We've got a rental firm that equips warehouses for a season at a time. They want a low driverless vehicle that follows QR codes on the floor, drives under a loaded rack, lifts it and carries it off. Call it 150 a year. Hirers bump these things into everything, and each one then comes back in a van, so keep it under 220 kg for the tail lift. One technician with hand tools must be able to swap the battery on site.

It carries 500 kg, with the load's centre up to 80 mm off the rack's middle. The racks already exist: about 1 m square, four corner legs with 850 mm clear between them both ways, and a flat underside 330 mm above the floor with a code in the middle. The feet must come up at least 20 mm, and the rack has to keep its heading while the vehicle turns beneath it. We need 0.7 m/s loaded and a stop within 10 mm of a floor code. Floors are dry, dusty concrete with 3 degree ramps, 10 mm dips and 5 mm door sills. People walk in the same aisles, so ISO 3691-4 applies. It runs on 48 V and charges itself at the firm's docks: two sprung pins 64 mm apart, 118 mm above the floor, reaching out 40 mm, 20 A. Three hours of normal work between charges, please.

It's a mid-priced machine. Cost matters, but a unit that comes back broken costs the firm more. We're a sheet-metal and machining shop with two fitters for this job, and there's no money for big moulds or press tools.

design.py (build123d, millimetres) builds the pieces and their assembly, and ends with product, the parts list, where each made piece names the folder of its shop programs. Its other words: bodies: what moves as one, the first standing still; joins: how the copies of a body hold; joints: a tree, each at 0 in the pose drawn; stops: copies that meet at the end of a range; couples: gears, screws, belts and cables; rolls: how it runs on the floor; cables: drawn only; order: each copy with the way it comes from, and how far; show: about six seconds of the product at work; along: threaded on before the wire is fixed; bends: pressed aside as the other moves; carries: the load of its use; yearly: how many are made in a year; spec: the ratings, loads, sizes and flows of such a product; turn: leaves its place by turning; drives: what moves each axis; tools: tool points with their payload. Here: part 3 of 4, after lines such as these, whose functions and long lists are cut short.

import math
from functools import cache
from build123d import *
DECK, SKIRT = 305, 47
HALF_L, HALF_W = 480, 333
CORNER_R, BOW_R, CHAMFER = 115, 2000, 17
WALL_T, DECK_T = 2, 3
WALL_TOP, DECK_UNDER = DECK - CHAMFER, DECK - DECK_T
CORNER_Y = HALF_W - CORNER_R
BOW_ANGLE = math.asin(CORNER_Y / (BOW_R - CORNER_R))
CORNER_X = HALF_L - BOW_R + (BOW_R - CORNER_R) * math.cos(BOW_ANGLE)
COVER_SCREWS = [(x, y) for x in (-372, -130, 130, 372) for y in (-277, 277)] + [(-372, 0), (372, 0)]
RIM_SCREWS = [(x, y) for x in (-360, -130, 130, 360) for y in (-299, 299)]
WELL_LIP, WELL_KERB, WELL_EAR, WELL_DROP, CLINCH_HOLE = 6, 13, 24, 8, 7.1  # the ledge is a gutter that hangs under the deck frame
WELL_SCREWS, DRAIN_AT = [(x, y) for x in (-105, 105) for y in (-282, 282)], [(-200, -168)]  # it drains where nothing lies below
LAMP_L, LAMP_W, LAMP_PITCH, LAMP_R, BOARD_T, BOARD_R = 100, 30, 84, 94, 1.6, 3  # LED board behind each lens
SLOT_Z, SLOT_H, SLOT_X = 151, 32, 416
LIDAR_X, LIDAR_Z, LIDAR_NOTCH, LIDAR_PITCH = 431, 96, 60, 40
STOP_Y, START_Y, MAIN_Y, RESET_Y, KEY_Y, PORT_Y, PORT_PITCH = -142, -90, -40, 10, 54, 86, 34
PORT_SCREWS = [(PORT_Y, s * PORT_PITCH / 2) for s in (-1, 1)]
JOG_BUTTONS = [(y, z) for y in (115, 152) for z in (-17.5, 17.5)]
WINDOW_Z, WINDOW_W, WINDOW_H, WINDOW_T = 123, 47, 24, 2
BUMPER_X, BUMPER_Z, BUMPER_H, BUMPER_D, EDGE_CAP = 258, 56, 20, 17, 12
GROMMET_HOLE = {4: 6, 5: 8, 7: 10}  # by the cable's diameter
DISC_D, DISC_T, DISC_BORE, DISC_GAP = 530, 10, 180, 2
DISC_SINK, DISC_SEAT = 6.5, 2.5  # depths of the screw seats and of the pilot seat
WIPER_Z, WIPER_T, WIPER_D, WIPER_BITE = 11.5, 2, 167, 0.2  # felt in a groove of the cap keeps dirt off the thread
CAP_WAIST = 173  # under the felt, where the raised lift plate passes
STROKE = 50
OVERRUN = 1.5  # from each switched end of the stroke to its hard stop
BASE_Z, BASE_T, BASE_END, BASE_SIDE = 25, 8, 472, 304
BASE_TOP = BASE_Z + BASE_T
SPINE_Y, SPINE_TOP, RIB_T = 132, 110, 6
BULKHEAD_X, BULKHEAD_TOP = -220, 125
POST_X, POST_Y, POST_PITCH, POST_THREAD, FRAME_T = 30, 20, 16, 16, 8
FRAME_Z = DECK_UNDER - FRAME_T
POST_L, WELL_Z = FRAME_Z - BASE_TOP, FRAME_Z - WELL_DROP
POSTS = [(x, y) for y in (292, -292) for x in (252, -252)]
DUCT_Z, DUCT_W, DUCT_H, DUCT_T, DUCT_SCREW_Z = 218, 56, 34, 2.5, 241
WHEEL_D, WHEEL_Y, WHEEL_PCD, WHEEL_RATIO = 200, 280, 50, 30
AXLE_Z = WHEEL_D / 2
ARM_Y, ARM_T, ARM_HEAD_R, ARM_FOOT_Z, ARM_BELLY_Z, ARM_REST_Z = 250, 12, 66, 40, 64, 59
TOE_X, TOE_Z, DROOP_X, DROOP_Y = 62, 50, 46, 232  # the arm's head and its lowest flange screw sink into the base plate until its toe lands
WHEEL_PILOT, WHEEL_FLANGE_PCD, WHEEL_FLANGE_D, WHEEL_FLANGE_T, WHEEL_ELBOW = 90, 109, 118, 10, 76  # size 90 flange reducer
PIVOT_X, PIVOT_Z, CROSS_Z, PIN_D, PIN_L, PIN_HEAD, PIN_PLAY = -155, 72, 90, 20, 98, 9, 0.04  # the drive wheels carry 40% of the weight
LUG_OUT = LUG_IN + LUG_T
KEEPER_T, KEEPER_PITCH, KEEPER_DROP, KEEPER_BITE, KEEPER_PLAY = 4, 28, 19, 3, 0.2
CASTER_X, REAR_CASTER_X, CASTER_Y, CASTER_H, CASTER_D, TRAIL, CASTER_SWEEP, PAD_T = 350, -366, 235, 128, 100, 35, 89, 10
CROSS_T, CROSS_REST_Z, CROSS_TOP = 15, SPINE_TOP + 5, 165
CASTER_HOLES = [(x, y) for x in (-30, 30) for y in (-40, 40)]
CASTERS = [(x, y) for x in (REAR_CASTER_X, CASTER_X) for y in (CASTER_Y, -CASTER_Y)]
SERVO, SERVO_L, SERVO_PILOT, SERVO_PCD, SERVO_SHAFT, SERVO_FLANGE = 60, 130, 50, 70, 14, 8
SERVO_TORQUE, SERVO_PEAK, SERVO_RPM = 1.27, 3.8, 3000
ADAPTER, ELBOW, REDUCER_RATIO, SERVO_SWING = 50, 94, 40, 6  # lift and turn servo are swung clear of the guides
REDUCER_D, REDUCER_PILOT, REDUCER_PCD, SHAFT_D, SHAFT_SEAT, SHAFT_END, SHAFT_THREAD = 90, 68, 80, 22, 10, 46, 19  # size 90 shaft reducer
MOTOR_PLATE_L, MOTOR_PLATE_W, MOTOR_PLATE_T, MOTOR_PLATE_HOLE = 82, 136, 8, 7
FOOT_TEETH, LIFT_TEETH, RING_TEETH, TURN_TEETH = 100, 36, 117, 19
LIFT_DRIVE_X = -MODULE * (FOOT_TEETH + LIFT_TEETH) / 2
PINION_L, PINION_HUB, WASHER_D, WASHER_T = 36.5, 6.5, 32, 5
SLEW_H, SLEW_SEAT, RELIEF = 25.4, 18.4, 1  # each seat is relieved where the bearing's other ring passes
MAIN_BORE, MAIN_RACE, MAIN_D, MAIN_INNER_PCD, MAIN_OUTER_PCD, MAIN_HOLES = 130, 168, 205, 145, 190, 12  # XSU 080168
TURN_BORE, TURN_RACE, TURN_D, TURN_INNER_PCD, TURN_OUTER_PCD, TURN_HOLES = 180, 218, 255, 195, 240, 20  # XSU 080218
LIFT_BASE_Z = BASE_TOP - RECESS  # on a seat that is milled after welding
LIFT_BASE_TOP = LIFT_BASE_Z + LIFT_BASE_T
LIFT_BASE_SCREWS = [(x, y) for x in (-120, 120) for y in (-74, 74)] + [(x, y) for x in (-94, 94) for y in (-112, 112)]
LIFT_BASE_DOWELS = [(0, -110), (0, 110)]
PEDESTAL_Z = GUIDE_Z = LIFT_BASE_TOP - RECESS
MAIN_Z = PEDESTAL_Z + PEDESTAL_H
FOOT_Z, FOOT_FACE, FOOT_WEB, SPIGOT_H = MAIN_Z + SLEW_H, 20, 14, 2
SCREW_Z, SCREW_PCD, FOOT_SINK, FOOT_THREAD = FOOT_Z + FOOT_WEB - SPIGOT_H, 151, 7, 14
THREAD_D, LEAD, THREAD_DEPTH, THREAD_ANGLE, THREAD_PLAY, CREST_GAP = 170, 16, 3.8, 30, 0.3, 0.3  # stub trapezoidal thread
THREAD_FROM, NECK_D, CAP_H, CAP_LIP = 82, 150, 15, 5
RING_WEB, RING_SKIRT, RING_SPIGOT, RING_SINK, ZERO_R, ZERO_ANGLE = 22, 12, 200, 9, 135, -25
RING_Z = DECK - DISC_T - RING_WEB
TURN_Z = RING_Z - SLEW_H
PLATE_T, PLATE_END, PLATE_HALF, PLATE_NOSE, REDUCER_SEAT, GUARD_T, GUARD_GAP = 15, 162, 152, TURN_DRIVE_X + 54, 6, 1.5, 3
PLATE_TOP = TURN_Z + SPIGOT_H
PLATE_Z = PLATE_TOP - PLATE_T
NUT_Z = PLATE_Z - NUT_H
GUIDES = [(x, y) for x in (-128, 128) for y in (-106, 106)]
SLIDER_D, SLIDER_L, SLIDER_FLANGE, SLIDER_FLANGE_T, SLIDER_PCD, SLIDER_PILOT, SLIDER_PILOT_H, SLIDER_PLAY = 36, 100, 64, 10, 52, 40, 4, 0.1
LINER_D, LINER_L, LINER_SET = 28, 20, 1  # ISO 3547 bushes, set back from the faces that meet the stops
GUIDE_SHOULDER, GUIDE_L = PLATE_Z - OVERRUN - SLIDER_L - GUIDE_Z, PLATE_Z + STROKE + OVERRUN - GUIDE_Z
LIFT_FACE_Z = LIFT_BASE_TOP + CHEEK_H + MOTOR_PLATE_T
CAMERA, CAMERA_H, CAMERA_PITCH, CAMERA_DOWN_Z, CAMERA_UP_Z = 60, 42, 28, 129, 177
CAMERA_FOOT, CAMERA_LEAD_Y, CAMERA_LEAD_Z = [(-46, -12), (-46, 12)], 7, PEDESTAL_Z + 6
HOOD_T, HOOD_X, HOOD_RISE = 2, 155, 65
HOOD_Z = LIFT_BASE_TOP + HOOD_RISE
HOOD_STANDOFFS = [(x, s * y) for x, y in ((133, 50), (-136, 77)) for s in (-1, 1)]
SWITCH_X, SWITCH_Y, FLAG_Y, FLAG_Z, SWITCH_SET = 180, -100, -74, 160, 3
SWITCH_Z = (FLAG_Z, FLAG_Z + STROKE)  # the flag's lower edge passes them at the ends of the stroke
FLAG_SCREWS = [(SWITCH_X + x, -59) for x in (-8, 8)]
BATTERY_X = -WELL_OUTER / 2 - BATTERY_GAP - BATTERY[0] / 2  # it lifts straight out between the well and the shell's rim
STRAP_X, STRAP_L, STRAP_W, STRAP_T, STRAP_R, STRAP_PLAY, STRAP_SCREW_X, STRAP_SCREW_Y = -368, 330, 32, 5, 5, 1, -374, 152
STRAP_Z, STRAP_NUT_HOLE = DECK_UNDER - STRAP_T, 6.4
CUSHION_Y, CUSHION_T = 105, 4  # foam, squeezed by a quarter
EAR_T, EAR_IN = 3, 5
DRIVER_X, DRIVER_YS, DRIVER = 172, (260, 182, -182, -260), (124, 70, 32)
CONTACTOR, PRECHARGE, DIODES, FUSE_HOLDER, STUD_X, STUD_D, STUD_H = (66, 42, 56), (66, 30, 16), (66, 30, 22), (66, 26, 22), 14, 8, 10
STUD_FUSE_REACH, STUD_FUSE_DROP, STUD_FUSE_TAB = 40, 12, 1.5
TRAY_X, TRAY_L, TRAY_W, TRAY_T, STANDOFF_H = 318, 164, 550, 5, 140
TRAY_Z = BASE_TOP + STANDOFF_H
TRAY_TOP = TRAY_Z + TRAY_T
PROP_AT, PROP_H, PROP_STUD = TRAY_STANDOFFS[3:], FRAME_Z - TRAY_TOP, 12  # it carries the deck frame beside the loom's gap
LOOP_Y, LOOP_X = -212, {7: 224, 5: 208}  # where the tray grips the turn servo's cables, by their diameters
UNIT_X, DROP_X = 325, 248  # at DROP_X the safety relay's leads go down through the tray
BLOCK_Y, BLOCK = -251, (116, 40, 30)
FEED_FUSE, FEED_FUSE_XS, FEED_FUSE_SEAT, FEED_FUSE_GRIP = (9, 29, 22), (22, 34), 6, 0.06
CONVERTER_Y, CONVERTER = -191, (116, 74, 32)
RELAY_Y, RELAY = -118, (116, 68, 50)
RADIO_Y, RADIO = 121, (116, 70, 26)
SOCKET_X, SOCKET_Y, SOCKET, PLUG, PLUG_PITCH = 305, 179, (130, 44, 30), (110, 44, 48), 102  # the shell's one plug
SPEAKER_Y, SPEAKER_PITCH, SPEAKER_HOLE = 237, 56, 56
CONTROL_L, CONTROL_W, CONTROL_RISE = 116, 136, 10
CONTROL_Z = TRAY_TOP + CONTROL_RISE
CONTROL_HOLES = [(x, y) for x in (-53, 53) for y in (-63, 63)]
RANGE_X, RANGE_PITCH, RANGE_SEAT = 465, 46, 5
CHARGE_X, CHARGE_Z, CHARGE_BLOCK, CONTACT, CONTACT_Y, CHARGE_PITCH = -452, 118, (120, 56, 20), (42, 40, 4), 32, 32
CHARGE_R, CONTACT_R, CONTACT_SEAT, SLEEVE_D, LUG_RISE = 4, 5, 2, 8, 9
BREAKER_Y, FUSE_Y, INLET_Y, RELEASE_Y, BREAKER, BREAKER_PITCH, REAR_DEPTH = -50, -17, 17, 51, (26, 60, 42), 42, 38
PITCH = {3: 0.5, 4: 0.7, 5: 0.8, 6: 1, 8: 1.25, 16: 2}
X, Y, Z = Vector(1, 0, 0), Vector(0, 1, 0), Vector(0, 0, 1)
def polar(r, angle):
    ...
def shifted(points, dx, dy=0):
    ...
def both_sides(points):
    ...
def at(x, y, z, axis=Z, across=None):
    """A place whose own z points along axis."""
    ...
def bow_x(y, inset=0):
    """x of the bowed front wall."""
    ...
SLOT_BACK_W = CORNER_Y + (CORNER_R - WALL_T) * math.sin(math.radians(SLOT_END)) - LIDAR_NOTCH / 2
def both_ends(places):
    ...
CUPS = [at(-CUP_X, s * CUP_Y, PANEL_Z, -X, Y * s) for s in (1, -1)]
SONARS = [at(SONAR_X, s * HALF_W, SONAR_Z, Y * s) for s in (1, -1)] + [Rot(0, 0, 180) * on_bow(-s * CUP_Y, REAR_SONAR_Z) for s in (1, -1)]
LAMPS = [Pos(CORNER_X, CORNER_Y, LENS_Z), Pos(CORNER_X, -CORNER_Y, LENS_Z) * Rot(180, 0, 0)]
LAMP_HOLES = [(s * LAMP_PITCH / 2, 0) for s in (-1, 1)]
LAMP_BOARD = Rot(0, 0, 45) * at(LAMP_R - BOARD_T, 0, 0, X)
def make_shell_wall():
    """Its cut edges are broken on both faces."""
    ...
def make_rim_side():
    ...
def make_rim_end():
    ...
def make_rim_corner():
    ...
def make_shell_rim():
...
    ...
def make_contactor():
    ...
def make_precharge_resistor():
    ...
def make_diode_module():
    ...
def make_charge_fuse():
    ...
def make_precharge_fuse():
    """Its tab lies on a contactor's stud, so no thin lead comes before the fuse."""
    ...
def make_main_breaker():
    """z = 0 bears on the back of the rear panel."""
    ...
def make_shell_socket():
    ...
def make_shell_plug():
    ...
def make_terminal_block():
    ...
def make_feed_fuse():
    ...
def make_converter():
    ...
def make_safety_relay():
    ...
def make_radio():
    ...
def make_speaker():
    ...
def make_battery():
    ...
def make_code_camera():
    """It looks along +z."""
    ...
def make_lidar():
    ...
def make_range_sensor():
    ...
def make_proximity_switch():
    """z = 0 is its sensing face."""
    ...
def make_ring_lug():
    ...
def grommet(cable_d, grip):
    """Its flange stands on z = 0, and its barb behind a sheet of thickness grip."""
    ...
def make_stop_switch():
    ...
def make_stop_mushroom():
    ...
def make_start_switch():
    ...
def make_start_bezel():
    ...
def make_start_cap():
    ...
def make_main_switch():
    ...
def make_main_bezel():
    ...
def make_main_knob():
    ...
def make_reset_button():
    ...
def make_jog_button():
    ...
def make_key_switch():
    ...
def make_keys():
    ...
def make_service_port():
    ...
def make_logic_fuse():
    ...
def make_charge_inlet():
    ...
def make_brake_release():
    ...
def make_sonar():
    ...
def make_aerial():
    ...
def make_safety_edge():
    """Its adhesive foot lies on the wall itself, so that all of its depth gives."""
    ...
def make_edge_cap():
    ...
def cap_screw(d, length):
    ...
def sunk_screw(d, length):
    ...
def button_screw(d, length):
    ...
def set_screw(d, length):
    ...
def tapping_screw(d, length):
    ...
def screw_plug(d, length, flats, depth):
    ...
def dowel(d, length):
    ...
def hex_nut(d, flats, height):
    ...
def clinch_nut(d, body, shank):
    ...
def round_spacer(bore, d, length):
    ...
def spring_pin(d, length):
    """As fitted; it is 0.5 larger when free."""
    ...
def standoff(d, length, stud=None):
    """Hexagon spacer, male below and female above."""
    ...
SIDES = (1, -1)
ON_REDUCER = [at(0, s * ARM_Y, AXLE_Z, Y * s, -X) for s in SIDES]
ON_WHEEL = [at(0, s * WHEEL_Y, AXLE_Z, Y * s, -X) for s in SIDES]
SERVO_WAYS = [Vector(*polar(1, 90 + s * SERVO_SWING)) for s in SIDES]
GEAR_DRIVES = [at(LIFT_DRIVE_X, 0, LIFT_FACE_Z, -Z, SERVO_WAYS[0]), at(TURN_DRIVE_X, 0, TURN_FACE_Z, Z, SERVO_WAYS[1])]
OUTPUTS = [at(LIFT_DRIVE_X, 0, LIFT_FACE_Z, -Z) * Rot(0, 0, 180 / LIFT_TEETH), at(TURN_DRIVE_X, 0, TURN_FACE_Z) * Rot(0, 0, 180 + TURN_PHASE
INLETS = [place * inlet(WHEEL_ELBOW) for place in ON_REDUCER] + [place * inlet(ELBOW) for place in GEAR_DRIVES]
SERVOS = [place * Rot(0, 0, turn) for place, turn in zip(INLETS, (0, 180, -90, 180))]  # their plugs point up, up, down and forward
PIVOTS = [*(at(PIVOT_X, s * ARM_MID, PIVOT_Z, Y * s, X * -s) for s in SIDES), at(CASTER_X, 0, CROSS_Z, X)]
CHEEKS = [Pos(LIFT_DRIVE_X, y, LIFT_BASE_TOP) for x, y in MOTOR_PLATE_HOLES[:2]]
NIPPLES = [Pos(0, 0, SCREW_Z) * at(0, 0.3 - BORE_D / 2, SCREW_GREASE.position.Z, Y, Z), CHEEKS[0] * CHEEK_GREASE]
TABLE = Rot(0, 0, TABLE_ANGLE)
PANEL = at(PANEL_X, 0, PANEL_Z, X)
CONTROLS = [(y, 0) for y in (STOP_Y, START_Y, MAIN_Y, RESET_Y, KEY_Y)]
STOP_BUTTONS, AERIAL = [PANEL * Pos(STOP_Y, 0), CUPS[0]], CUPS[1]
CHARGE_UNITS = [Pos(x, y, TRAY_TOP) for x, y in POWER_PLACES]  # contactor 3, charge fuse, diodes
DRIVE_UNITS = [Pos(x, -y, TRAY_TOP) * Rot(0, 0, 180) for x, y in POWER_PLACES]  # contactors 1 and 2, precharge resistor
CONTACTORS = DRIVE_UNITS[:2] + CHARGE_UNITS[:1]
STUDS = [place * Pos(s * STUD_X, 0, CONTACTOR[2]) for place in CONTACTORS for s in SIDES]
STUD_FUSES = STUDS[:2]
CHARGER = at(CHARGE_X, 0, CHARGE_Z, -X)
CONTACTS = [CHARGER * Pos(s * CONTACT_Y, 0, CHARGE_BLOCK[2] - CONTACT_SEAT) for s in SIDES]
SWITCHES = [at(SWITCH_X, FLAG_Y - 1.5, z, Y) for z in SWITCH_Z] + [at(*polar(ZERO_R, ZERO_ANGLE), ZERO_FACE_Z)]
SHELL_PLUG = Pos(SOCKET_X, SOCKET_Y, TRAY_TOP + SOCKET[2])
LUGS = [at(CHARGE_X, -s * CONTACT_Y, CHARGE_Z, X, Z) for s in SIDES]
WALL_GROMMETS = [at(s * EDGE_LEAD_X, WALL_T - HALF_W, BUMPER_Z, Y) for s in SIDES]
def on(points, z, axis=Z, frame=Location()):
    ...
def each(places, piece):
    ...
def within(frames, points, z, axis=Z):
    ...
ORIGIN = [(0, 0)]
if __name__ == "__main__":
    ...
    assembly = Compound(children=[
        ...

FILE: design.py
        *each(within(PIVOTS, KEEPER_HOLES, LUG_OUT + KEEPER_T), cap_screw(6, 12)),  # Keeper screw
        *each(on(CASTERS, CASTER_H), make_caster_plate()),  # Caster plate
        *each(on(CASTERS, CASTER_H), make_caster_fork()),  # Caster fork
        *each([p * CASTER_AXLE for p in on(CASTERS, CASTER_H)], make_caster_wheel()),  # Caster wheel
        *each(within(on(CASTERS, CASTER_H), CASTER_HOLES, -5, -Z), cap_screw(8, 14)),  # Caster screw
        *each(ON_REDUCER, make_wheel_reducer()),  # Wheel reducer
        *each(ON_REDUCER, make_wheel_flange()),  # Wheel flange
        *each(INLETS[:2], make_reducer_input()),  # Wheel reducer input
        *each(within(ON_REDUCER, FLANGE_HOLES, -WHEEL_FLANGE_T, -Z), cap_screw(5, 20)),  # Flange screw
        *each(within(ON_WHEEL, [WHEEL_DOWEL], -6), dowel(6, 12)),  # Wheel dowel
        *each(ON_WHEEL, make_wheel_hub()),  # Wheel hub
        *each(ON_WHEEL, make_wheel_tyre()),  # Tyre
        *each(within(ON_WHEEL, WHEEL_HOLES, 10), cap_screw(6, 20)),  # Wheel screw
        *each(SERVOS, make_servo_motor()),  # Servo motor
        *each(SERVOS, make_servo_rotor()),  # Servo rotor
        *each(within(SERVOS, SERVO_HOLES, -SERVO_FLANGE, -Z), cap_screw(5, 20)),  # Servo screw
        *each([place * COLLAR_SCREW for place in INLETS], cap_screw(4, 12)),  # Collar screw
        Pos(0, 0, LIFT_BASE_Z) * make_lift_base(),  # Lift base-1
        *each(on(LIFT_BASE_DOWELS, BASE_Z), spring_pin(8, 16)),  # Dowel
        *each(on(LIFT_BASE_SCREWS, LIFT_BASE_TOP), cap_screw(8, 20)),  # Lift base screw
        *each(on(GUIDES, GUIDE_Z), make_guide_post()),  # Guide post
        *each(on(GUIDE_SCREWS, LIFT_BASE_Z, -Z), cap_screw(6, 25)),  # Guide post screw
        Pos(0, 0, PEDESTAL_Z) * make_pedestal(),  # Pedestal-1
        Pos(0, 0, MAIN_Z) * make_main_bearing_inner(),  # Main bearing inner-1
        Pos(0, 0, MAIN_Z) * make_main_bearing_outer(),  # Main bearing outer-1
        *each(on(MAIN_INNER, MAIN_Z + SLEW_SEAT), cap_screw(6, 45)),  # Main bearing screw
        Pos(0, 0, FOOT_Z) * make_foot_gear(),  # Foot gear-1
        *each(on(MAIN_OUTER, FOOT_Z + FOOT_WEB), cap_screw(8, 30)),  # Foot gear screw
        Pos(0, 0, SCREW_Z) * make_lift_screw(),  # Lift screw-1
        *each(on(SCREW_FOOT, FOOT_Z + FOOT_SINK, -Z), cap_screw(6, 16)),  # Foot screw
        Pos(0, 0, DECK - CAP_H) * make_screw_cap(),  # Screw cap-1
        Pos(0, 0, DECK - CAP_H + WIPER_Z) * make_cap_wiper(),  # Cap wiper-1
        *each([Pos(0, 0, DECK - CAP_H) * p * Pos(0, 0, 10 - (CAP_WAIST - NECK_D) / 2 - 0.02) for p in CAP_SCREWS], set_screw(5, 10)),  # Cap set screw
        *each(CHEEKS, make_motor_cheek()),  # Motor cheek
        *each(NIPPLES, make_grease_nipple()),  # Grease nipple
        Pos(LIFT_DRIVE_X, 0, LIFT_FACE_Z - MOTOR_PLATE_T) * make_motor_plate(),  # Motor plate-1
        *each(on(LIFT_MOUNT, LIFT_FACE_Z), cap_screw(6, 60)),  # Cheek screw
        *each(GEAR_DRIVES, make_gear_reducer()),  # Gear reducer
        *each(INLETS[2:], make_reducer_input()),  # Gear reducer input
        *each(OUTPUTS, make_reducer_shaft()),  # Reducer shaft
        *each(on(REDUCER_HOLES, MOTOR_PLATE_T, frame=GEAR_DRIVES[0]) + on(TURN_MOUNT, PLATE_TOP), button_screw(6, 18)),  # Reducer screw
        *each(OUTPUTS, make_shaft_key()),  # Shaft key
        OUTPUTS[0] * Pos(0, 0, SHAFT_SEAT) * make_lift_pinion(),  # Lift pinion-1
        OUTPUTS[1] * Pos(0, 0, SHAFT_SEAT) * make_turn_pinion(),  # Turn pinion-1
        *each(within(OUTPUTS, ORIGIN, SHAFT_SEAT + PINION_L) + on(GUIDES, GUIDE_Z + GUIDE_L), make_end_washer()),  # End washer

        *each(within(OUTPUTS, ORIGIN, SHAFT_SEAT + PINION_L + WASHER_T) + on(GUIDES, GUIDE_Z + GUIDE_L + WASHER_T), sunk_screw(8, 20)),  # End screw
        *each(on(HOOD_STANDOFFS, LIFT_BASE_TOP), standoff(5, HOOD_RISE)),  # Hood standoff
        Location() * make_gear_hood(),  # Gear hood-1
        *each(on(HOOD_STANDOFFS, HOOD_Z + HOOD_T), cap_screw(5, 10)),  # Hood screw
        *each(HOOD_GROMMETS + WALL_GROMMETS, grommet(4, HOOD_T)),  # Grommet
        Pos(0, 0, NUT_Z) * make_lift_nut(),  # Lift nut-1
        Pos(0, 0, PLATE_Z) * make_lift_plate(),  # Lift plate-1
        Pos(0, 0, PLATE_Z) * make_table_guard(),  # Table guard-1
        *each([Pos(0, 0, PLATE_Z) * p * Pos(0, 0, GUARD_T) for p in GUARD_SCREWS], button_screw(4, 8)),  # Guard screw
        *each(on(GUIDES, PLATE_Z), make_guide_sleeve()),  # Guide sleeve
        *each([p for x, y in GUIDES for p in (at(x, y, PLATE_Z - LINER_SET), at(x, y, PLATE_Z - SLIDER_L + LINER_SET, -Z))], make_guide_bush()),  # Guide bush
        *each(on(SLIDER_SCREWS, PLATE_TOP), cap_screw(5, 25)),  # Sleeve screw
        Pos(0, 0, TURN_Z) * make_turn_bearing_inner(),  # Turn bearing inner-1
        Pos(0, 0, TURN_Z) * TABLE * make_turn_bearing_outer(),  # Turn bearing outer-1
        *each(on(TURN_INNER, TURN_Z + SLEW_SEAT), cap_screw(6, 45)),  # Nut screw
        Pos(0, 0, RING_Z) * TABLE * make_ring_gear(),  # Ring gear-1
        Pos(0, 0, RING_Z) * TABLE * ZERO_SCREW * cap_screw(5, 10),  # Zero screw-1
        *each(on(TURN_OUTER, RING_Z + RING_WEB - RING_SINK, frame=TABLE), cap_screw(8, 30)),  # Ring gear screw
        Pos(0, 0, DECK - DISC_T) * TABLE * make_table_disc(),  # Table disc-1
        *each(on(DISC_SCREWS, DECK - DISC_SINK, frame=TABLE), cap_screw(6, 16)),  # Disc screw
        *each(on(DISC_BOLTS, DECK - 0.5, frame=TABLE), screw_plug(16, 8, 8, 5)),  # Table bolt
        Location() * make_camera_bracket(),  # Camera bracket-1
        *each([at(0, 0, CAMERA_DOWN_Z, -Z), at(0, 0, CAMERA_UP_Z)], make_code_camera()),  # Code camera
        *each(CAMERA_SCREWS + on(CAMERA_FOOT, PEDESTAL_Z + 3), cap_screw(4, 10)),  # Camera screw
        Location() * make_switch_bracket(),  # Switch bracket-1
        Location() * make_lift_flag(),  # Lift flag-1
        *each(on(FLAG_SCREWS, PLATE_Z - 2, -Z), cap_screw(5, 12)),  # Flag screw
        *each(SWITCHES, make_proximity_switch()),  # Proximity switch
        *each([at(SWITCH_X, SWITCH_Y + y, z, Y) for z in SWITCH_Z for y in (3, -4)] + on([polar(ZERO_R, ZERO_ANGLE)], PLATE_Z - 4), hex_nut(8, 13, 4)),  # Switch nut
        Location() * make_lidar_bracket(),  # Lidar bracket-1
        Pos(LIDAR_X, 0, LIDAR_Z) * make_lidar(),  # Lidar-1
        *each(on(LIDAR_SCREWS, LIDAR_Z - 3, -Z), cap_screw(4, 10)),  # Lidar screw
        at(RANGE_X, 0, WINDOW_Z, X) * make_range_sensor(),  # Range sensor-1
        *each(within(RANGE_SCREWS, ORIGIN, RANGE_SEAT), cap_screw(3, 8)),  # Range sensor screw
        Location() * make_charge_bracket(),  # Charge bracket-1
        CHARGER * make_charge_block(),  # Charge block-1
        *each(CHARGE_SCREWS, cap_screw(5, 20)),  # Charge block screw
        *each(CONTACTS, make_charge_contact()),  # Charge contact
        *each(within(CONTACTS, ORIGIN, CONTACT[2]), sunk_screw(5, 30)),  # Contact screw
        *each(within(LUGS, ORIGIN, 0, -Z), round_spacer(5.3, SLEEVE_D, CHARGE_BLOCK[2] - CONTACT_SEAT)),  # Contact sleeve
        *each(LUGS, make_ring_lug()),  # Contact lug
        *each(within(LUGS, ORIGIN, 1), hex_nut(5, 8, 4.7)),  # Contact nut
        REAR_PANEL * Pos(BREAKER_Y, 0, -3) * make_main_breaker(),  # Main breaker-1
        *each(on(shifted(BREAKER_SCREWS, BREAKER_Y), 0, frame=REAR_PANEL), button_screw(3, 8)),  # Breaker screw
        REAR_PANEL * Pos(FUSE_Y, 0) * make_logic_fuse(),  # Logic fuse-1
        REAR_PANEL * Pos(INLET_Y, 0) * make_charge_inlet(),  # Charge inlet-1
        REAR_PANEL * Pos(RELEASE_Y, 0) * make_brake_release(),  # Brake release-1
        *each(on(BRACKET_SCREWS, BASE_TOP + 3), cap_screw(5, 10)),  # Bracket screw
        *each(on([(DRIVER_X, y) for y in DRIVER_YS], BASE_TOP), make_servo_driver()),  # Servo driver
        *each([Pos(0, 0, TRAY_Z), at(0, 0, TRAY_TOP, -Z)], make_power_tray()),  # Power tray
        *each(CONTACTORS, make_contactor()),  # Contactor
        DRIVE_UNITS[2] * make_precharge_resistor(),  # Precharge resistor-1
        *each(STUD_FUSES, make_precharge_fuse()),  # Precharge fuse
        *each(within(STUD_FUSES, ORIGIN, STUD_FUSE_TAB) + STUDS[2:], hex_nut(STUD_D, 13, 4)),  # Stud nut
        CHARGE_UNITS[1] * make_charge_fuse(),  # Charge fuse-1
        CHARGE_UNITS[2] * make_diode_module(),  # Diode module-1
        *each(on(DRIVER_SCREWS, BASE_TOP + EAR_T) + on(both_sides(POWER_SCREWS), TRAY_TOP + EAR_T), cap_screw(4, 10)),  # Power unit screw
        Pos(BATTERY_X, 0, BASE_TOP) * make_battery(),  # Battery-1
        *each(on(both_sides([(STRAP_X, CUSHION_Y)]), STRAP_Z - CUSHION_T), make_battery_cushion()),  # Battery cushion
        Pos(STRAP_X, 0, STRAP_Z) * make_battery_strap(),  # Battery strap-1
        *each(on(STRAP_SCREWS, FRAME_Z, -Z), clinch_nut(5, 8.7, STRAP_NUT_HOLE)),  # Strap nut
        *each(on(STRAP_SCREWS, DECK_UNDER), sunk_screw(5, 16)),  # Strap screw
        *each(on(STANDOFFS, BASE_TOP), standoff(5, STANDOFF_H)),  # Tray standoff
        Pos(TRAY_X, 0, TRAY_Z) * make_electronics_tray(),  # Electronics tray-1
        *each(on([p for p in STANDOFFS if p not in PROP_AT], TRAY_TOP), cap_screw(5, 12)),  # Tray screw
        *each(on(PROP_AT, TRAY_TOP), standoff(5, PROP_H, PROP_STUD)),  # Frame standoff
        *each(on(PROP_AT, DECK_UNDER), sunk_screw(5, 16)),  # Frame standoff screw
        Pos(LOOP_X[7], LOOP_Y, TRAY_TOP) * grommet(7, TRAY_T),  # Motor lead grommet-1
        Pos(LOOP_X[5], LOOP_Y, TRAY_TOP) * grommet(5, TRAY_T),  # Encoder lead grommet-1
        Pos(UNIT_X, BLOCK_Y, TRAY_TOP) * make_terminal_block(),  # Terminal block-1
        *each(on([(UNIT_X + x, BLOCK_Y) for x in FEED_FUSE_XS], TRAY_TOP + BLOCK[2] - FEED_FUSE_SEAT), make_feed_fuse()),  # Feed fuse
        Pos(UNIT_X, CONVERTER_Y, TRAY_TOP) * make_converter(),  # Converter-1
        Pos(UNIT_X, RELAY_Y, TRAY_TOP) * make_safety_relay(),  # Safety relay-1
        Pos(UNIT_X, RADIO_Y, TRAY_TOP) * make_radio(),  # Radio-1
        Pos(UNIT_X, SPEAKER_Y, TRAY_TOP) * make_speaker(),  # Speaker-1
        Pos(SOCKET_X, SOCKET_Y, TRAY_TOP) * make_shell_socket(),  # Shell socket-1
        SHELL_PLUG * make_shell_plug(),  # Shell plug-1
        *each(on(PLUG_SCREWS, 6, frame=SHELL_PLUG), cap_screw(4, 16)),  # Plug screw
        *each(on(UNIT_SCREWS + SPEAKER_SCREWS, TRAY_TOP + EAR_T), cap_screw(4, 8)),  # Tray unit screw
        *each(on(shifted(CONTROL_HOLES, UNIT_X), TRAY_TOP), standoff(3, CONTROL_RISE)),  # Board standoff
        Pos(UNIT_X, 0, CONTROL_Z) * make_control_board(),  # Control board-1
        *each(on(shifted(CONTROL_HOLES, UNIT_X), CONTROL_Z + BOARD_T), button_screw(3, 6)),  # Board screw
        *each(on(POSTS, BASE_TOP), make_deck_post()),  # Deck post
        *each(on(POST_SCREWS, BASE_Z, -Z), sunk_screw(6, 20)),  # Post screw
        *each([at(0, s * (POSTS[0][1] - POST_Y / 2), DUCT_Z, Z, X * s) for s in SIDES], make_cable_duct()),  # Cable duct
        *each([at(x, y + math.copysign(POST_Y / 2, y), DUCT_SCREW_Z, Y * math.copysign(1, y)) for x, y in POSTS], cap_screw(5, 30)),  # Duct screw
        *each([at(x, y - math.copysign(POST_Y / 2 + DUCT_T, y), DUCT_SCREW_Z, -Y * math.copysign(1, y)) for x, y in POSTS], hex_nut(5, 8, 4.7)),  # Duct nut
        Pos(0, 0, FRAME_Z) * make_deck_frame(),  # Deck frame-1
        *each(on(POSTS, DECK_UNDER), sunk_screw(6, 20)),  # Frame screw
        Location() * make_shell_wall(),  # Shell wall-1
        Location() * make_shell_rim(),  # Shell rim-1
        *each([at(0, s * HALF_W, WALL_TOP, Z, Y * s) for s in SIDES], make_rim_side()),  # Rim side
        *each(both_ends([Pos(HALF_L - BOW_R, 0, WALL_TOP)]), make_rim_end()),  # Rim end
        *each(both_ends([Pos(CORNER_X, s * CORNER_Y, WALL_TOP) * Rot(0, 0, s * (90 + math.degrees(BOW_ANGLE)) / 2) for s in SIDES]), make_rim_corner()),  # Rim corner
        *each([Pos(0, 0, SLOT_Z - WALL_T), Pos(0, 0, SLOT_Z + SLOT_H)], make_slot_shelf()),  # Slot shelf
        *each([at(SLOT_X - WALL_T, s * (LIDAR_NOTCH + SLOT_BACK_W) / 2, SLOT_Z, X) for s in SIDES], make_slot_back()),  # Slot back
        PANEL * make_panel_collar(),  # Panel collar-1
        PANEL * Pos(0, 0, -WALL_T) * make_control_panel(),  # Control panel-1
        *each(CUPS, make_rear_collar()),  # Rear collar
        *each(within(CUPS, ORIGIN, -WALL_T), make_rear_plate()),  # Rear plate
        *each(both_ends(LAMPS), make_lamp_lens()),  # Lamp lens
        *each([p * LAMP_BOARD for p in both_ends(LAMPS)], make_lamp_board()),  # Lamp board
        *each(within([p * LAMP_BOARD for p in both_ends(LAMPS)], LAMP_HOLES, 0, -Z), tapping_screw(2.9, 9.5)),  # Lamp screw
        at(bow_x(WINDOW_W / 2 + 4.5, WALL_T) - WINDOW_T, 0, WINDOW_Z, X) * make_sensor_window(),  # Sensor window-1
        *each(STOP_BUTTONS, make_stop_switch()),  # Stop switch
        *each(STOP_BUTTONS, make_stop_mushroom()),  # Stop mushroom
        PANEL * Pos(START_Y, 0) * make_start_switch(),  # Start switch-1
        PANEL * Pos(START_Y, 0) * make_start_bezel(),  # Start bezel-1
        PANEL * Pos(START_Y, 0) * make_start_cap(),  # Start cap-1
        PANEL * Pos(MAIN_Y, 0) * make_main_switch(),  # Main switch-1
        PANEL * Pos(MAIN_Y, 0) * make_main_bezel(),  # Main bezel-1
        PANEL * Pos(MAIN_Y, 0) * make_main_knob(),  # Main knob-1
        PANEL * Pos(RESET_Y, 0) * make_reset_button(),  # Reset button-1
        PANEL * Pos(KEY_Y, 0) * make_key_switch(),  # Key switch-1
        PANEL * Pos(KEY_Y, 0) * make_keys(),  # Keys-1
        PANEL * Pos(PORT_Y, 0) * make_service_port(),  # Service port-1
        *each(on(PORT_SCREWS, 2, frame=PANEL), button_screw(3, 8)),  # Port screw
        *each(on(PORT_SCREWS, -WALL_T, -Z, PANEL), hex_nut(3, 5.5, 2.4)),  # Port nut
        *each(on(JOG_BUTTONS, 0, frame=PANEL), make_jog_button()),  # Jog button
        *each(SONARS, make_sonar()),  # Sonar
        AERIAL * make_aerial(),  # Aerial-1
        *each(on(CONTROLS, -WALL_T, -Z, PANEL) + within(SONARS[:2], ORIGIN, -WALL_T, -Z) + on([(INLET_Y, 0), (RELEASE_Y, 0)], -3, -Z, REAR_PANEL), hex_nut(22, 26, 4)),  # Large panel nut
        *each(within(CUPS, ORIGIN, -WALL_T, -Z) + within(SONARS[2:], ORIGIN, -WALL_T - 0.04, -Z), hex_nut(22, 26, 4)),  # Large panel nut
        *each(on(JOG_BUTTONS, -WALL_T, -Z, PANEL) + on([(FUSE_Y, 0)], -3, -Z, REAR_PANEL), hex_nut(19, 23, 4)),  # Small panel nut
        *each(both_ends([Location()]), make_safety_edge()),  # Safety edge
        *each(both_ends([at(BUMPER_X + EDGE_CAP / 2, s * HALF_W, BUMPER_Z, Z, X * s) for s in SIDES]), make_edge_cap()),  # Edge cap
        Pos(0, 0, DECK_UNDER) * make_deck_cover(),  # Deck cover-1
        Pos(0, 0, WELL_Z) * make_well_ring(),  # Well ring-1
        Pos(0, 0, WELL_Z) * make_well_lip(),  # Well lip-1
        Pos(0, 0, WELL_Z + WALL_T) * make_well_kerb(),  # Well kerb-1
        *each(on(WELL_SCREWS, WELL_Z), round_spacer(4, CLINCH_HOLE, WELL_DROP)),  # Well standoff
        *each(on(WELL_SCREWS, DECK_UNDER), sunk_screw(4, 16)),  # Well screw
        *each(on(RIM_SCREWS + COVER_SCREWS, DECK), sunk_screw(4, 10)),  # Deck screw
    ])


# The product

def n(name, *numbers):
    """Copies of a piece by their numbers; a pair stands for a run."""
    return [f"{name}-{k}" for run in numbers or (1,) for k in (range(run[0], run[1] + 1) if isinstance(run, tuple) else [run])]


def nth(name, count, k):
    """The k-th set of count copies."""
    return n(name, (count * k - count + 1, count * k))


def made(material, finish, *names):
    return {name: {"folder": name.lower().replace(" ", "_"), "material": material, "finish": finish} for name in names}


def unit(name, finish, grams, material="steel", **more):
    return {"bought": name, "finish": finish, "material": material, "grams": grams, **more}


def thread(male, d, places, length, pitch=None):
    """Threads that run from each place against its z."""
    return [{"male": male, "d": d, "pitch": pitch or PITCH[d], "from": tuple(p.position), "to": tuple((p * Pos(0, 0, -length)).position)} for p in places]


def panel_unit(name, finish, grams, d=22, material="ABS"):
    return unit(name, finish, grams, material, threads=thread(True, d, [Location()], 14, 1))


def adapter_threads(elbow):
    return thread(False, 5, on(SERVO_HOLES, 0, -Z, inlet(elbow)), 14)


def spacer(d, length, grams, stud=None):
    return unit(f"hexagon standoff M{d} x {length}, male and female", "brass", grams, "brass", threads=thread(True, d, [Location()], stud or 2 * d - 2) + thread(False, d, [Pos(0, 0, length)], 2.4 * d))


def put(*copies, way=Z, travel=300, **more):
    return {"put": [c for names in copies for c in names], "from": tuple(way), "travel": travel, **more}


def drive_in(*copies, way=Z):
    return put(*copies, way=way, travel=70)


def group(name, steps, way=Z, travel=320):
    return [{"group": name, "steps": steps}, put([f"@{name}"], way=way, travel=travel)]


def out_of(place):
    return Plane(place).z_dir


def hinge(name, on_body, moves, place, axis, **more):
    return {"name": name, "type": "hinge", "on": on_body, "moves": moves, "at": tuple(place), "axis": tuple(axis), **more}


def swing(reach, edge, stop):
    """Degrees until an edge at this height from its pivot meets a stop, reach along the arm."""
    return round(math.degrees(abs(math.asin(stop / math.hypot(reach, edge)) - math.atan2(edge, reach))), 2)


WHITE, FRAME_PAINT, BLACK = "#e9eae8 paint", "#1d1e20 paint", "#17171a plastic"
SERVO_NAME = "servo motor 48 V 400 W 3000 rpm, 60 mm flange, with brake 24 V 1.5 N m and absolute multi-turn encoder"
WHEEL_GEARBOX, GEARBOX = "right-angle planetary reducer 30:1, size 90, flange output, sealed", "right-angle planetary reducer 40:1, size 90, 110 N m, keyed shaft, sealed"
WHEEL_NAME, CASTER_NAME = "drive wheel 200 x 45, polyurethane on iron, 500 kg", "swivel castor 100 x 36, ball race, polyurethane, 250 kg"
MAIN_BEARING, TURN_BEARING = "crossed-roller slewing bearing 130 x 205 x 25.4, sealed", "crossed-roller slewing bearing 180 x 255 x 25.4, sealed"
STOP_NAME, START_NAME, MAIN_NAME = "emergency stop switch 22 mm, 2 NC, 24 V 3 A", "push button switch 22 mm, green, 24 V 3 A", "latching main switch 22 mm, 60 V 10 A"
COLLAR_THREAD = thread(False, 4, [COLLAR_SCREW * Pos(0, 0, -5.5)], 8)

PIECES = {
    **made("aluminium 5052-H32", WHITE, "Shell wall", "Shell rim", "Rim side", "Rim end", "Rim corner", "Slot shelf", "Slot back", "Panel collar", "Deck cover", "Well ring", "Well lip", "Well kerb"),
    **made("aluminium 5052-H32", "#cfd1ce paint", "Control panel"),
    **made("aluminium 5052-H32", "aluminium", "Power tray", "Deck frame", "Cable duct", "Electronics tray", "Gear hood", "Charge bracket"),
    **made("aluminium 5052-H32", FRAME_PAINT, "Table guard"),
    **made("aluminium 6061-T6", "aluminium", "Deck post", "Pedestal", "Lift plate", "Motor cheek", "Guide sleeve"),
    **made("mild steel S235", FRAME_PAINT, "Base plate", "Spine", "Bulkhead", "Battery rib", "Bumper beam", "Skirt rib", "Pivot lug", "Cross member", "Rocker arm", "Cross arm", "Caster pad", "Buffer pad", "Pivot boss"),
    **made("mild steel S235", "zinc steel", "Pin keeper", "Lift base", "Motor plate"),
    **made("steel DC01", "zinc steel", "Camera bracket", "Switch bracket", "Lift flag", "Lidar bracket"),
    **made("mild steel S235", "zinc steel", "Battery strap"),
    **made("steel C45", "blackened steel", "Foot gear", "End washer", "Screw cap"),
    **made("alloy steel 42CrMo4", "blackened steel", "Lift pinion", "Turn pinion", "Ring gear"),
    **made("mild steel S235", "blackened steel", "Table disc"),
    **made("alloy steel 42CrMo4", "steel", "Lift screw", "Pivot pin"),
    **made("steel C45", "steel", "Guide post"),
    **made("phosphor bronze", "bronze", "Lift nut"),
    **made("PC", "#dfe6e4 plastic", "Lamp lens"),
    **made("acrylic", "#0c0e18 plastic", "Sensor window"),
    **made("acetal (POM)", BLACK, "Charge block"),
    **made("copper", "copper", "Charge contact"),
    **made("foam", "black rubber", "Battery cushion"),
    **made("felt", "#141414 felt", "Cap wiper"),
    **made("FR4", "#1c6b3a plastic", "Lamp board", "Control board"),
    **made("aluminium 5052-H32", WHITE, "Rear collar", "Rear plate"),
    "Servo motor": unit(SERVO_NAME, "#232427 paint", 1400, "aluminium"),
    "Servo rotor": unit(SERVO_NAME, "steel", 450),
    "Wheel reducer": unit(WHEEL_GEARBOX, "aluminium", 2900, threads=adapter_threads(WHEEL_ELBOW)),
    "Wheel flange": unit(WHEEL_GEARBOX, "steel", 1500, threads=thread(False, 6, on(WHEEL_HOLES, WHEEL_Y - ARM_Y), 14)),
    "Wheel reducer input": unit(WHEEL_GEARBOX, "steel", 150, threads=COLLAR_THREAD),
    "Gear reducer": unit(GEARBOX, "aluminium", 2500, threads=adapter_threads(ELBOW) + thread(False, 6, on(REDUCER_HOLES, 0), 12)),
    "Reducer shaft": unit(GEARBOX, "steel", 1250, threads=thread(False, 8, on(ORIGIN, SHAFT_END), SHAFT_THREAD)),
    "Gear reducer input": unit(GEARBOX, "steel", 150, threads=COLLAR_THREAD),
    "Shaft key": unit("parallel key DIN 6885 A 6 x 6 x 32", "steel", 9),
    "Wheel hub": unit(WHEEL_NAME, "#55585c paint", 2500, "cast iron"),
    "Tyre": unit(WHEEL_NAME, "#2a2a2c rubber", 470, "polyurethane"),
    "Caster plate": unit(CASTER_NAME, "zinc steel", 560),
    "Caster fork": unit(CASTER_NAME, "zinc steel", 520),
    "Caster wheel": unit(CASTER_NAME, "#2a2a2c rubber", 480, "polyurethane"),
    "Pivot bush": unit("flanged sintered bronze bush 20 x 25 x 25", "bronze", 35, "bronze"),
    "Main bearing inner": unit(MAIN_BEARING, "steel", 1350),
    "Main bearing outer": unit(MAIN_BEARING, "steel", 1850, threads=thread(False, 8, on(MAIN_OUTER, SLEW_H), SLEW_H)),
    "Turn bearing inner": unit(TURN_BEARING, "steel", 1850),
    "Turn bearing outer": unit(TURN_BEARING, "steel", 2350, threads=thread(False, 8, on(TURN_OUTER, SLEW_H), SLEW_H)),
    "Guide bush": unit("wrapped plain bush ISO 3547 25 x 28 x 20, PTFE on steel", "bronze", 19),
    "Grease nipple": unit("grease nipple DIN 71412 C M6, 90 degrees", "zinc steel", 8, threads=thread(True, 6, [Location()], 5.5)),
    "Rocker buffer": unit("rubber buffer 40 x 25 with steel base, female M8", "black rubber", 60, "rubber NR", threads=thread(False, 8, on(ORIGIN, 0, -Z), 10)),
    "Battery": unit("lithium iron phosphate battery 48 V 30 Ah with protection (BMS), thermistor, load plug and charge plug", "#1b1c1f paint", 14500),
    "Servo driver": unit("servo driver 48 V 15 A, 35 A peak, CAN, quick-stop input, two-channel STO, 24 V logic and brake supply, encoder output", BLACK, 350, "aluminium"),
    "Contactor": unit("DC contactor 48 V 100 A, coil 24 V 2 W, with mirror contact", BLACK, 190, "PA6",
                      threads=thread(True, STUD_D, on([(-STUD_X, 0), (STUD_X, 0)], CONTACTOR[2] + STUD_H), STUD_H)),
    "Main breaker": unit("DC circuit breaker and isolator 80 V 60 A, panel mounting", BLACK, 130, "PA6", threads=thread(False, 3, on(BREAKER_SCREWS, 0), 8)),
    "Logic fuse": panel_unit("panel fuse holder 19 mm with fuse 58 V 5 A", BLACK, 20, 19),
    "Charge inlet": panel_unit("charging socket 22 mm, two poles 60 V 30 A and two pilot contacts, keyed", BLACK, 35),
    "Charge fuse": unit("covered fuse holder with fuse 58 V 25 A", BLACK, 45, "PA6"),
    "Precharge fuse": unit("stud-mounted fuse holder M8 with blade fuse 58 V 3 A", BLACK, 15, "PA6"),
    "Brake release": panel_unit("latching metal push button 22 mm, 2 NO, 24 V 2 A", "stainless steel", 35, material="stainless steel"),
    "Precharge resistor": unit("precharge resistor 22 ohm 50 W in an aluminium case", "aluminium", 45, "aluminium"),
    "Diode module": unit("double blocking diode module 100 V 2 x 60 A, common cathode, insulated base", BLACK, 80, "PA6"),
    "Shell socket": unit("modular panel socket, 46 contacts with coaxial and Ethernet inserts, keyed", "#8d9096 paint", 190, "aluminium", threads=thread(False, 4, on(PLUG_SCREWS, SOCKET[2]), 12)),
    "Shell plug": unit("modular plug with hood, 46 contacts with coaxial and Ethernet inserts, keyed", "#8d9096 paint", 260, "aluminium"),
    "Terminal block": unit("two-pole distribution terminal block 100 A, with sockets for two outgoing blade fuses", "#8d9096 plastic", 180, "PA6"),
    "Feed fuse": unit("maxi blade fuse 58 V 30 A", "#1f8a3c plastic", 6, "PA6"),
    "Converter": unit("DC converter 48 V to 24 V 150 W", "aluminium", 420, "aluminium"),
    "Safety relay": unit("programmable two-channel safety relay 24 V 8 W with safety-edge inputs, speed monitor, field-select and delayed outputs", "#e8c01a plastic", 420, "PA6"),
    "Radio": unit("Wi-Fi client module 24 V 4 W", "#3a3d42 paint", 230, "aluminium"),
    "Speaker": unit("voice speaker module 24 V 5 W", BLACK, 140, "ABS"),
    "Code camera": unit("code reading camera with ring light 24 V 4 W", "#2b6d52 paint", 200, "aluminium", threads=thread(False, 4, [at(-CAMERA / 2, s * CAMERA_PITCH / 2, 0, -X) for s in SIDES], 9)),
    "Lidar": unit("safety laser scanner 24 V 4 W with switched fields, two OSSD outputs and data port", "#0b0b0d plastic", 280, "PC", threads=thread(False, 4, on(shifted(LIDAR_SCREWS, -LIDAR_X), 0, -Z), 9)),
    "Range sensor": unit("infrared range sensor 24 V 1 W", BLACK, 20, "ABS"),
    "Proximity switch": unit("inductive proximity sensor M8 x 1, range 2 mm, 24 V", "steel", 20, threads=thread(True, 8, [Location()], 42, 1)),
    "Stop switch": panel_unit(STOP_NAME, "#f0c010 plastic", 45),
    "Stop mushroom": unit(STOP_NAME, "#b4141c plastic", 10, "ABS"),
    "Start switch": panel_unit(START_NAME, BLACK, 30),
    "Start bezel": unit(START_NAME, "chrome", 5, "ABS"),
    "Start cap": unit(START_NAME, "#0f5a40 plastic", 4, "ABS"),
    "Main switch": panel_unit(MAIN_NAME, BLACK, 40),
    "Main bezel": unit(MAIN_NAME, "chrome", 5, "ABS"),
    "Main knob": unit(MAIN_NAME, BLACK, 6, "ABS"),
    "Reset button": panel_unit("metal push button 22 mm, 24 V 2 A", "stainless steel", 35, material="stainless steel"),
    "Jog button": panel_unit("metal push button 19 mm, 24 V 2 A", "stainless steel", 25, 19, "stainless steel"),
    "Key switch": panel_unit("key switch 22 mm with two keys, 3 NO, 24 V 2 A", "chrome", 50, material="zinc"),
    "Keys": unit("key switch 22 mm with two keys, 3 NO, 24 V 2 A", "steel", 14),
    "Service port": unit("panel socket RJ45 with dust flap", "#77797c plastic", 15, "PA6"),
    "Sonar": panel_unit("ultrasonic sensor M22, 24 V", "#08080a plastic", 20),
    "Aerial": panel_unit("Wi-Fi puck antenna", BLACK, 35),
    "Safety edge": unit("safety edge switch strip 20 x 17, EPDM, self-adhesive, 24 V", "black rubber", 330, "rubber EPDM"),
    "Edge cap": unit("end cap for safety edge 20 x 17", "black rubber", 4, "rubber EPDM"),

    "Large panel nut": unit("panel nut M22 x 1", "steel", 6, threads=thread(False, 22, [Pos(0, 0, 4)], 4, 1)),
    "Small panel nut": unit("panel nut M19 x 1", "steel", 5, threads=thread(False, 19, [Pos(0, 0, 4)], 4, 1)),
    "Tray standoff": spacer(5, STANDOFF_H, 70),
    "Frame standoff": spacer(5, PROP_H, 58, PROP_STUD),
    "Board standoff": spacer(3, CONTROL_RISE, 2),
    "Hood standoff": spacer(5, HOOD_RISE, 32),
    **{name: unit(f"split cable grommet {d} mm, for a hole of {GROMMET_HOLE[d]}", "black rubber", 0.5, "rubber EPDM") for name, d in (("Grommet", 4), ("Encoder lead grommet", 5), ("Motor lead grommet", 7))},
    "Contact sleeve": unit("round brass spacer 8 x 5.3 x 18", "brass", 4, "brass"),
    "Contact lug": unit("crimp ring terminal M5 for 6 mm2, bent 90 degrees", "copper", 3, "copper"),
    "Dowel": unit("slotted spring pin ISO 8752 8 x 16", "blackened steel", 4),
    "Table bolt": unit("headless screw plug M16 x 8 with hexagon socket", "blackened steel", 10, threads=thread(True, 16, [Location()], 8)),
    "Disc screw": {"bought": "ISO4762 M6x16", "finish": "blackened steel"},
    **{name: {"bought": size} for name, size in {
        "Keeper screw": "ISO4762 M6x12", "Caster screw": "ISO4762 M8x14", "Buffer screw": "ISO10642 M8x16", "Flange screw": "ISO4762 M5x20", "Wheel dowel": "ISO2338 6x12",
        "Wheel screw": "ISO4762 M6x20", "Servo screw": "ISO4762 M5x20", "Collar screw": "ISO4762 M4x12", "Lift base screw": "ISO4762 M8x20", "Guide post screw": "ISO4762 M6x25",
        "Main bearing screw": "ISO4762 M6x45", "Foot gear screw": "ISO4762 M8x30", "Foot screw": "ISO4762 M6x16", "Cap set screw": "ISO4026 M5x10",
        "Cheek screw": "ISO4762 M6x60", "Reducer screw": "ISO7380 M6x18", "End screw": "ISO10642 M8x20",
        "Sleeve screw": "ISO4762 M5x25", "Nut screw": "ISO4762 M6x45", "Ring gear screw": "ISO4762 M8x30", "Camera screw": "ISO4762 M4x10",
        "Hood screw": "ISO4762 M5x10", "Guard screw": "ISO7380 M4x8", "Zero screw": "ISO4762 M5x10", "Breaker screw": "ISO7380 M3x8", "Plug screw": "ISO4762 M4x16",
        "Well standoff": "STANDOFF M4x8", "Well screw": "ISO10642 M4x16", "Port nut": "ISO4032 M3",
        "Flag screw": "ISO4762 M5x12", "Switch nut": "ISO4035 M8x1", "Lidar screw": "ISO4762 M4x10", "Range sensor screw": "ISO4762 M3x8",
        "Charge block screw": "ISO4762 M5x20", "Contact screw": "ISO10642 M5x30", "Contact nut": "ISO4032 M5", "Bracket screw": "ISO4762 M5x10",
        "Power unit screw": "ISO4762 M4x10", "Strap screw": "ISO10642 M5x16", "Tray screw": "ISO4762 M5x12", "Tray unit screw": "ISO4762 M4x8",
        "Board screw": "ISO7380 M3x6", "Post screw": "ISO10642 M6x20", "Duct screw": "ISO4762 M5x30", "Duct nut": "ISO4032 M5", "Frame screw": "ISO10642 M6x20",
        "Lamp screw": "TAPPING 2.9x9.5", "Port screw": "ISO7380 M3x8", "Deck screw": "ISO10642 M4x10",
        "Strap nut": "CLINCH M5", "Frame standoff screw": "ISO10642 M5x16", "Stud nut": "ISO4035 M8"}.items()},
}
PIECES["Lift plate"]["threads"] = thread(False, 8, on([polar(ZERO_R, ZERO_ANGLE)], PLATE_T), PLATE_T, 1)

HANDS = {1: "left", 2: "right"}
CASTER_NAMES = {1: "left rear", 2: "right rear", 3: "left front", 4: "right front"}
CASTER_ARMS = {1: "left rocker", 2: "right rocker", 3: "cross arm", 4: "cross arm"}


def caster_seat(k):
    return n("Caster pad", k) + n("Caster plate", k) + nth("Caster screw", 4, k)


def servo_case(k):
    return n("Servo motor", k) + nth("Servo screw", 4, k)


def pivot_hub(k):
    return n("Pivot boss", k) + nth("Pivot bush", 2, k)


def pinion_set(k, name):
    return n(name) + n("Reducer shaft", k) + n("Shaft key", k) + n("End washer", k) + n("End screw", k)


BODIES = {
    "chassis": n("Base plate"),
    **{f"{hand} rocker": n("Rocker arm", k) + pivot_hub(k) + caster_seat(k) + n("Buffer pad", k) + n("Wheel reducer", k) + nth("Flange screw", 8, k) + servo_case(k) for k, hand in HANDS.items()},
    **{f"{hand} wheel": n("Wheel hub", k) + n("Tyre", k) + n("Wheel flange", k) + n("Wheel dowel", k) + nth("Wheel screw", 7, k) for k, hand in HANDS.items()},
    **{f"{hand} rotor": n("Servo rotor", k) + n("Wheel reducer input", k) + n("Collar screw", k) for k, hand in HANDS.items()},
    "cross arm": n("Cross arm") + pivot_hub(3) + caster_seat(3) + caster_seat(4),
    **{f"{name} fork": n("Caster fork", k) for k, name in CASTER_NAMES.items()},
    **{f"{name} caster": n("Caster wheel", k) for k, name in CASTER_NAMES.items()},
    "lift screw": n("Lift screw") + n("Foot gear") + n("Main bearing outer") + n("Screw cap") + n("Cap wiper") + n("Grease nipple") + n("Foot gear screw", (1, MAIN_HOLES))
    + n("Foot screw", (1, 8)) + n("Cap set screw", (1, 3)),
    "lift pinion": pinion_set(1, "Lift pinion"),
    "lift rotor": n("Servo rotor", 3) + n("Gear reducer input", 1) + n("Collar screw", 3),
    "carriage": n("Lift plate") + n("Lift nut") + n("Turn bearing inner") + n("Nut screw", (1, TURN_HOLES)) + n("Guide sleeve", (1, 4)) + n("Guide bush", (1, 8)) + n("Sleeve screw", (1, 16))
    + n("Gear reducer", 2) + nth("Reducer screw", 4, 2) + servo_case(4) + n("Lift flag") + n("Flag screw", 1, 2) + n("Proximity switch", 3) + n("Switch nut", 5)
    + n("Table guard") + n("Guard screw", (1, 6)),
    "table": n("Table disc") + n("Ring gear") + n("Turn bearing outer") + n("Ring gear screw", (1, TURN_HOLES)) + n("Disc screw", (1, 8)) + n("Table bolt", (1, 4)) + n("Zero screw"),
    "turn pinion": pinion_set(2, "Turn pinion"),
    "turn rotor": n("Servo rotor", 4) + n("Gear reducer input", 2) + n("Collar screw", 4),
}

RIM_STRIPS = n("Rim side", 1, 2) + n("Rim end", 1, 2) + n("Rim corner", (1, 4))
WELDS = [  # MIG fillets on steel, none inside the battery's bay; TIG on the aluminium shell
    *((c, "Base plate-1") for c in n("Spine", 1, 2) + n("Bulkhead") + n("Battery rib", 1, 2) + n("Pivot lug", (1, 4)) + n("Cross member", 1, 2) + n("Skirt rib", (1, 4))),
    *((c, spine) for c in n("Bulkhead") + n("Battery rib", 1, 2) + n("Cross member", 1, 2) + n("Bumper beam", 1, 2) for spine in n("Spine", 1, 2)),
    *((lug, "Bulkhead-1") for lug in n("Pivot lug", (1, 4))),
    *((f"{name}-{k}", f"Rocker arm-{k}") for k in HANDS for name in ("Pivot boss", "Caster pad", "Buffer pad")),
    *((c, "Cross arm-1") for c in n("Pivot boss", 3) + n("Caster pad", 3, 4)),
    *((c, "Shell wall-1") for c in RIM_STRIPS + n("Slot shelf", 1, 2) + n("Panel collar") + n("Rear collar", 1, 2)),
    *((strip, "Shell rim-1") for strip in RIM_STRIPS),
    *zip(2 * n("Rim corner", (1, 4)), n("Rim side", 1, 2, 2, 1) + n("Rim end", 1, 1, 2, 2)),
    *zip(n("Rear plate", 1, 2), n("Rear collar", 1, 2)),
    *((back, shelf) for back in n("Slot back", 1, 2) for shelf in n("Slot shelf", 1, 2)),
    ("Control panel-1", "Panel collar-1"), ("Well lip-1", "Well ring-1"), ("Well kerb-1", "Well ring-1"),
]
JOINS = [
    *([a, b, "weld"] for a, b in WELDS),
    *([bush, f"Pivot boss-{k}", "press"] for k in (1, 2, 3) for bush in nth("Pivot bush", 2, k)),
    *([bush, f"Guide sleeve-{k}", "press"] for k in range(1, 5) for bush in nth("Guide bush", 2, k)),
    *([pin, "Base plate-1", "press"] for pin in n("Dowel", 1, 2)),
    *([f"Wheel dowel-{k}", f"Wheel flange-{k}", "press"] for k in HANDS),
    *([c, "Well ring-1", "press"] for c in n("Well standoff", (1, 4))),
    *([c, "Deck frame-1", "press"] for c in n("Strap nut", 1, 2)),
    *([c, "Terminal block-1", "press"] for c in n("Feed fuse", 1, 2)),
    *([rotor, sleeve, "clamp"] for rotor, sleeve in zip(n("Servo rotor", (1, 4)), n("Wheel reducer input", 1, 2) + n("Gear reducer input", 1, 2))),
    *([c, "Shell wall-1", "glue"] for c in n("Lamp lens", (1, 4)) + n("Sensor window") + n("Safety edge", 1, 2)),
    *([cap, f"Safety edge-{k}", "glue"] for k in (1, 2) for cap in nth("Edge cap", 2, k)),
    *([pad, "Battery strap-1", "glue"] for pad in n("Battery cushion", 1, 2)),
]

# The foot or the crest of a 3 degree ramp turns a rocker by 2.1 degrees, a dip of 10 mm by 2.3. It swings free for 3.5 degrees each way or more,
# so a drive wheel keeps its share of the weight down to 15 mm under the casters' plane.
NOSE_SWING = swing(TOE_X - PIVOT_X, PIVOT_Z - TOE_Z, PIVOT_Z - BASE_TOP)
TAIL_SWING = swing(PIVOT_X - BULKHEAD_X + RIB_T, PIVOT_Z - ARM_REST_Z, PIVOT_Z - ARM_BELLY_Z)
CROSS_SWING = swing(SPINE_Y + RIB_T, SPINE_TOP - CROSS_Z, CROSS_REST_Z - CROSS_Z)
FLOATS = {"holds_by": "load"}  # the floor sets the arms
JOINTS = [
    {"name": "lift", "type": "slide", "on": "chassis", "moves": "carriage", "at": (0, 0, PLATE_Z), "axis": (0, 0, 1), "range": [-OVERRUN, STROKE + OVERRUN]},
    hinge("turn", "carriage", "table", (0, 0, RING_Z), Z),
    *(joint for k, hand in HANDS.items() for joint in (
        hinge(f"{hand} rocker", "chassis", f"{hand} rocker", PIVOTS[k - 1].position, Y, range=[-TAIL_SWING, NOSE_SWING], **FLOATS),
        hinge(f"{hand} wheel", f"{hand} rocker", f"{hand} wheel", ON_WHEEL[k - 1].position, Y),
        hinge(f"{hand} rotor", f"{hand} rocker", f"{hand} rotor", SERVOS[k - 1].position, X))),
    hinge("cross arm", "chassis", "cross arm", PIVOTS[2].position, X, range=[-CROSS_SWING, CROSS_SWING], **FLOATS),
    *(joint for k, name in CASTER_NAMES.items() for joint in (
        hinge(f"{name} swivel", CASTER_ARMS[k], f"{name} fork", (*CASTERS[k - 1], CASTER_H - 17), Z),
        hinge(f"{name} caster", f"{name} fork", f"{name} caster", (Pos(*CASTERS[k - 1], CASTER_H) * CASTER_AXLE).position, Y))),
    hinge("lift screw", "chassis", "lift screw", (0, 0, FOOT_Z), Z),
    hinge("lift pinion", "chassis", "lift pinion", OUTPUTS[0].position, Z),
    hinge("lift rotor", "chassis", "lift rotor", SERVOS[2].position, SERVO_WAYS[0]),
    hinge("turn pinion", "carriage", "turn pinion", OUTPUTS[1].position, Z),
    hinge("turn rotor", "carriage", "turn rotor", SERVOS[3].position, SERVO_WAYS[1]),
]
STOPS = [
    {"joint": "lift", "at": -OVERRUN, "between": ["Guide sleeve-1", "Guide post-1"]},
    {"joint": "lift", "at": STROKE + OVERRUN, "between": ["Guide sleeve-1", "End washer-3"]},
    *({"joint": f"{hand} rocker", "at": angle, "between": [f"Rocker arm-{k}", stop]} for k, hand in HANDS.items() for angle, stop in ((-TAIL_SWING, "Bulkhead-1"), (NOSE_SWING, "Base plate-1"))),
    *({"joint": "cross arm", "at": -s * CROSS_SWING, "between": ["Cross arm-1", spine]} for s, spine in zip(SIDES, n("Spine", 1, 2))),
]
COUPLES = [
    {"follows": "lift screw", "drive": "lift", "ratio": -360 / LEAD, "between": ["Lift screw-1", "Lift nut-1"]},
    {"follows": "lift pinion", "drive": "lift screw", "ratio": -FOOT_TEETH / LIFT_TEETH, "between": ["Lift pinion-1", "Foot gear-1"]},
    {"follows": "turn pinion", "drive": "turn", "ratio": -RING_TEETH / TURN_TEETH, "between": ["Turn pinion-1", "Ring gear-1"]},
    *({"follows": f"{name} rotor", "drive": f"{name} pinion", "ratio": REDUCER_RATIO, "between": [f"Gear reducer input-{k}", f"Reducer shaft-{k}"], "unit": True} for k, name in ((1, "lift"), (2, "turn"))),
    *({"follows": f"{hand} rotor", "drive": f"{hand} wheel", "ratio": s * WHEEL_RATIO, "between": [f"Wheel reducer input-{k}", f"Wheel flange-{k}"], "unit": True} for s, (k, hand) in zip(SIDES, HANDS.items())),
]

# Efficiencies: reducer 0.9, spur stage 0.95, greased bronze thread 0.22. The drivers hold lift and turn to 1.5 times their rating: 69 N m, of the reducers' 110.
LIFT_GEARING, TURN_GEARING = REDUCER_RATIO * FOOT_TEETH / LIFT_TEETH, REDUCER_RATIO * RING_TEETH / TURN_TEETH
LIFT_FORCE = round(SERVO_TORQUE * LIFT_GEARING * 0.9 * 0.95 * 0.22 * 2000 * math.pi / LEAD, -2)
TURN_TORQUE = round(SERVO_TORQUE * TURN_GEARING * 0.9 * 0.95 - 5, -1)
DRIVES = [
    *({"joint": f"{hand} wheel", "by": n("Servo motor", k) + n("Servo rotor", k), "rated": round(SERVO_TORQUE * WHEEL_RATIO * 0.9), "peak": round(SERVO_PEAK * WHEEL_RATIO * 0.9, -1),
       "speed": round(math.degrees(800 / AXLE_Z)), "brake": True} for k, hand in HANDS.items()),
    {"joint": "lift", "by": ["Servo motor-3", "Servo rotor-3"], "rated": LIFT_FORCE, "peak": 1.5 * LIFT_FORCE, "speed": round(SERVO_RPM / 60 / LIFT_GEARING * LEAD, 1), "brake": True},
    {"joint": "turn", "by": ["Servo motor-4", "Servo rotor-4"], "rated": TURN_TORQUE, "peak": 1.5 * TURN_TORQUE, "speed": round(SERVO_RPM * 6 / TURN_GEARING), "brake": True},
]


def fit_caster(k):
    return [put(n("Caster plate", k), n("Caster fork", k), n("Caster wheel", k), way=-Z, travel=60), drive_in(nth("Caster screw", 4, k), way=-Z)]


def fit_boss(k):
    way = out_of(PIVOTS[k - 1])
    return put(n("Pivot boss", k), way=way, travel=70)


def fit_bushes(k):
    return [put([bush], way=out_of(PIVOTS[k - 1]) * s, travel=40) for s, bush in zip(SIDES, nth("Pivot bush", 2, k))]


def fit_servo(k):
    way = -out_of(SERVOS[k - 1])
    return [put(n("Servo motor", k), n("Servo rotor", k), way=way, travel=35), put(nth("Servo screw", 4, k), way=way, travel=SERVO_L + 20),
            put(n("Collar screw", k), way=out_of(INLETS[k - 1] * COLLAR_SCREW), travel=45)]


def fit_pin(k):
    way = out_of(PIVOTS[k - 1])
    return [put(n("Pivot pin", k), way=way, travel=PIN_L), {"put": n("Pin keeper", k), "path": [(0, 0, -4), tuple(way * 40)]}, drive_in(nth("Keeper screw", 2, k), way=way)]


def rocker(k):
    out = out_of(ON_WHEEL[k - 1])
    return [put(n("Rocker arm", k)), fit_boss(k), put(n("Caster pad", k), n("Buffer pad", k), way=-Z, travel=80), *fit_bushes(k), *fit_caster(k),
            put(n("Wheel reducer", k), n("Wheel flange", k), n("Wheel reducer input", k), way=-out, travel=60), drive_in(nth("Flange screw", 8, k), way=-out), *fit_servo(k),
            put(n("Wheel dowel", k), way=out, travel=20), put(n("Wheel hub", k), n("Tyre", k), way=out, travel=60), drive_in(nth("Wheel screw", 7, k), way=out)]


def gear_drive(k, name):
    out = out_of(OUTPUTS[k - 1])
    return [put(n("Gear reducer", k), n("Reducer shaft", k), n("Gear reducer input", k), way=-out, travel=80), drive_in(nth("Reducer screw", 4, k), way=out),
            put(n("Shaft key", k), way=Plane(OUTPUTS[k - 1]).x_dir, travel=12), *(put(copy, way=out, travel=40) for copy in (n(name), n("End washer", k), n("End screw", k)))]


def guide_sleeve(k):
    """With its bushes, down its post onto the shoulder."""
    return group(f"sleeve {k}", [put(n("Guide sleeve", k)), *(put([bush], way=Z * s, travel=30) for s, bush in zip(SIDES, nth("Guide bush", 2, k)))])
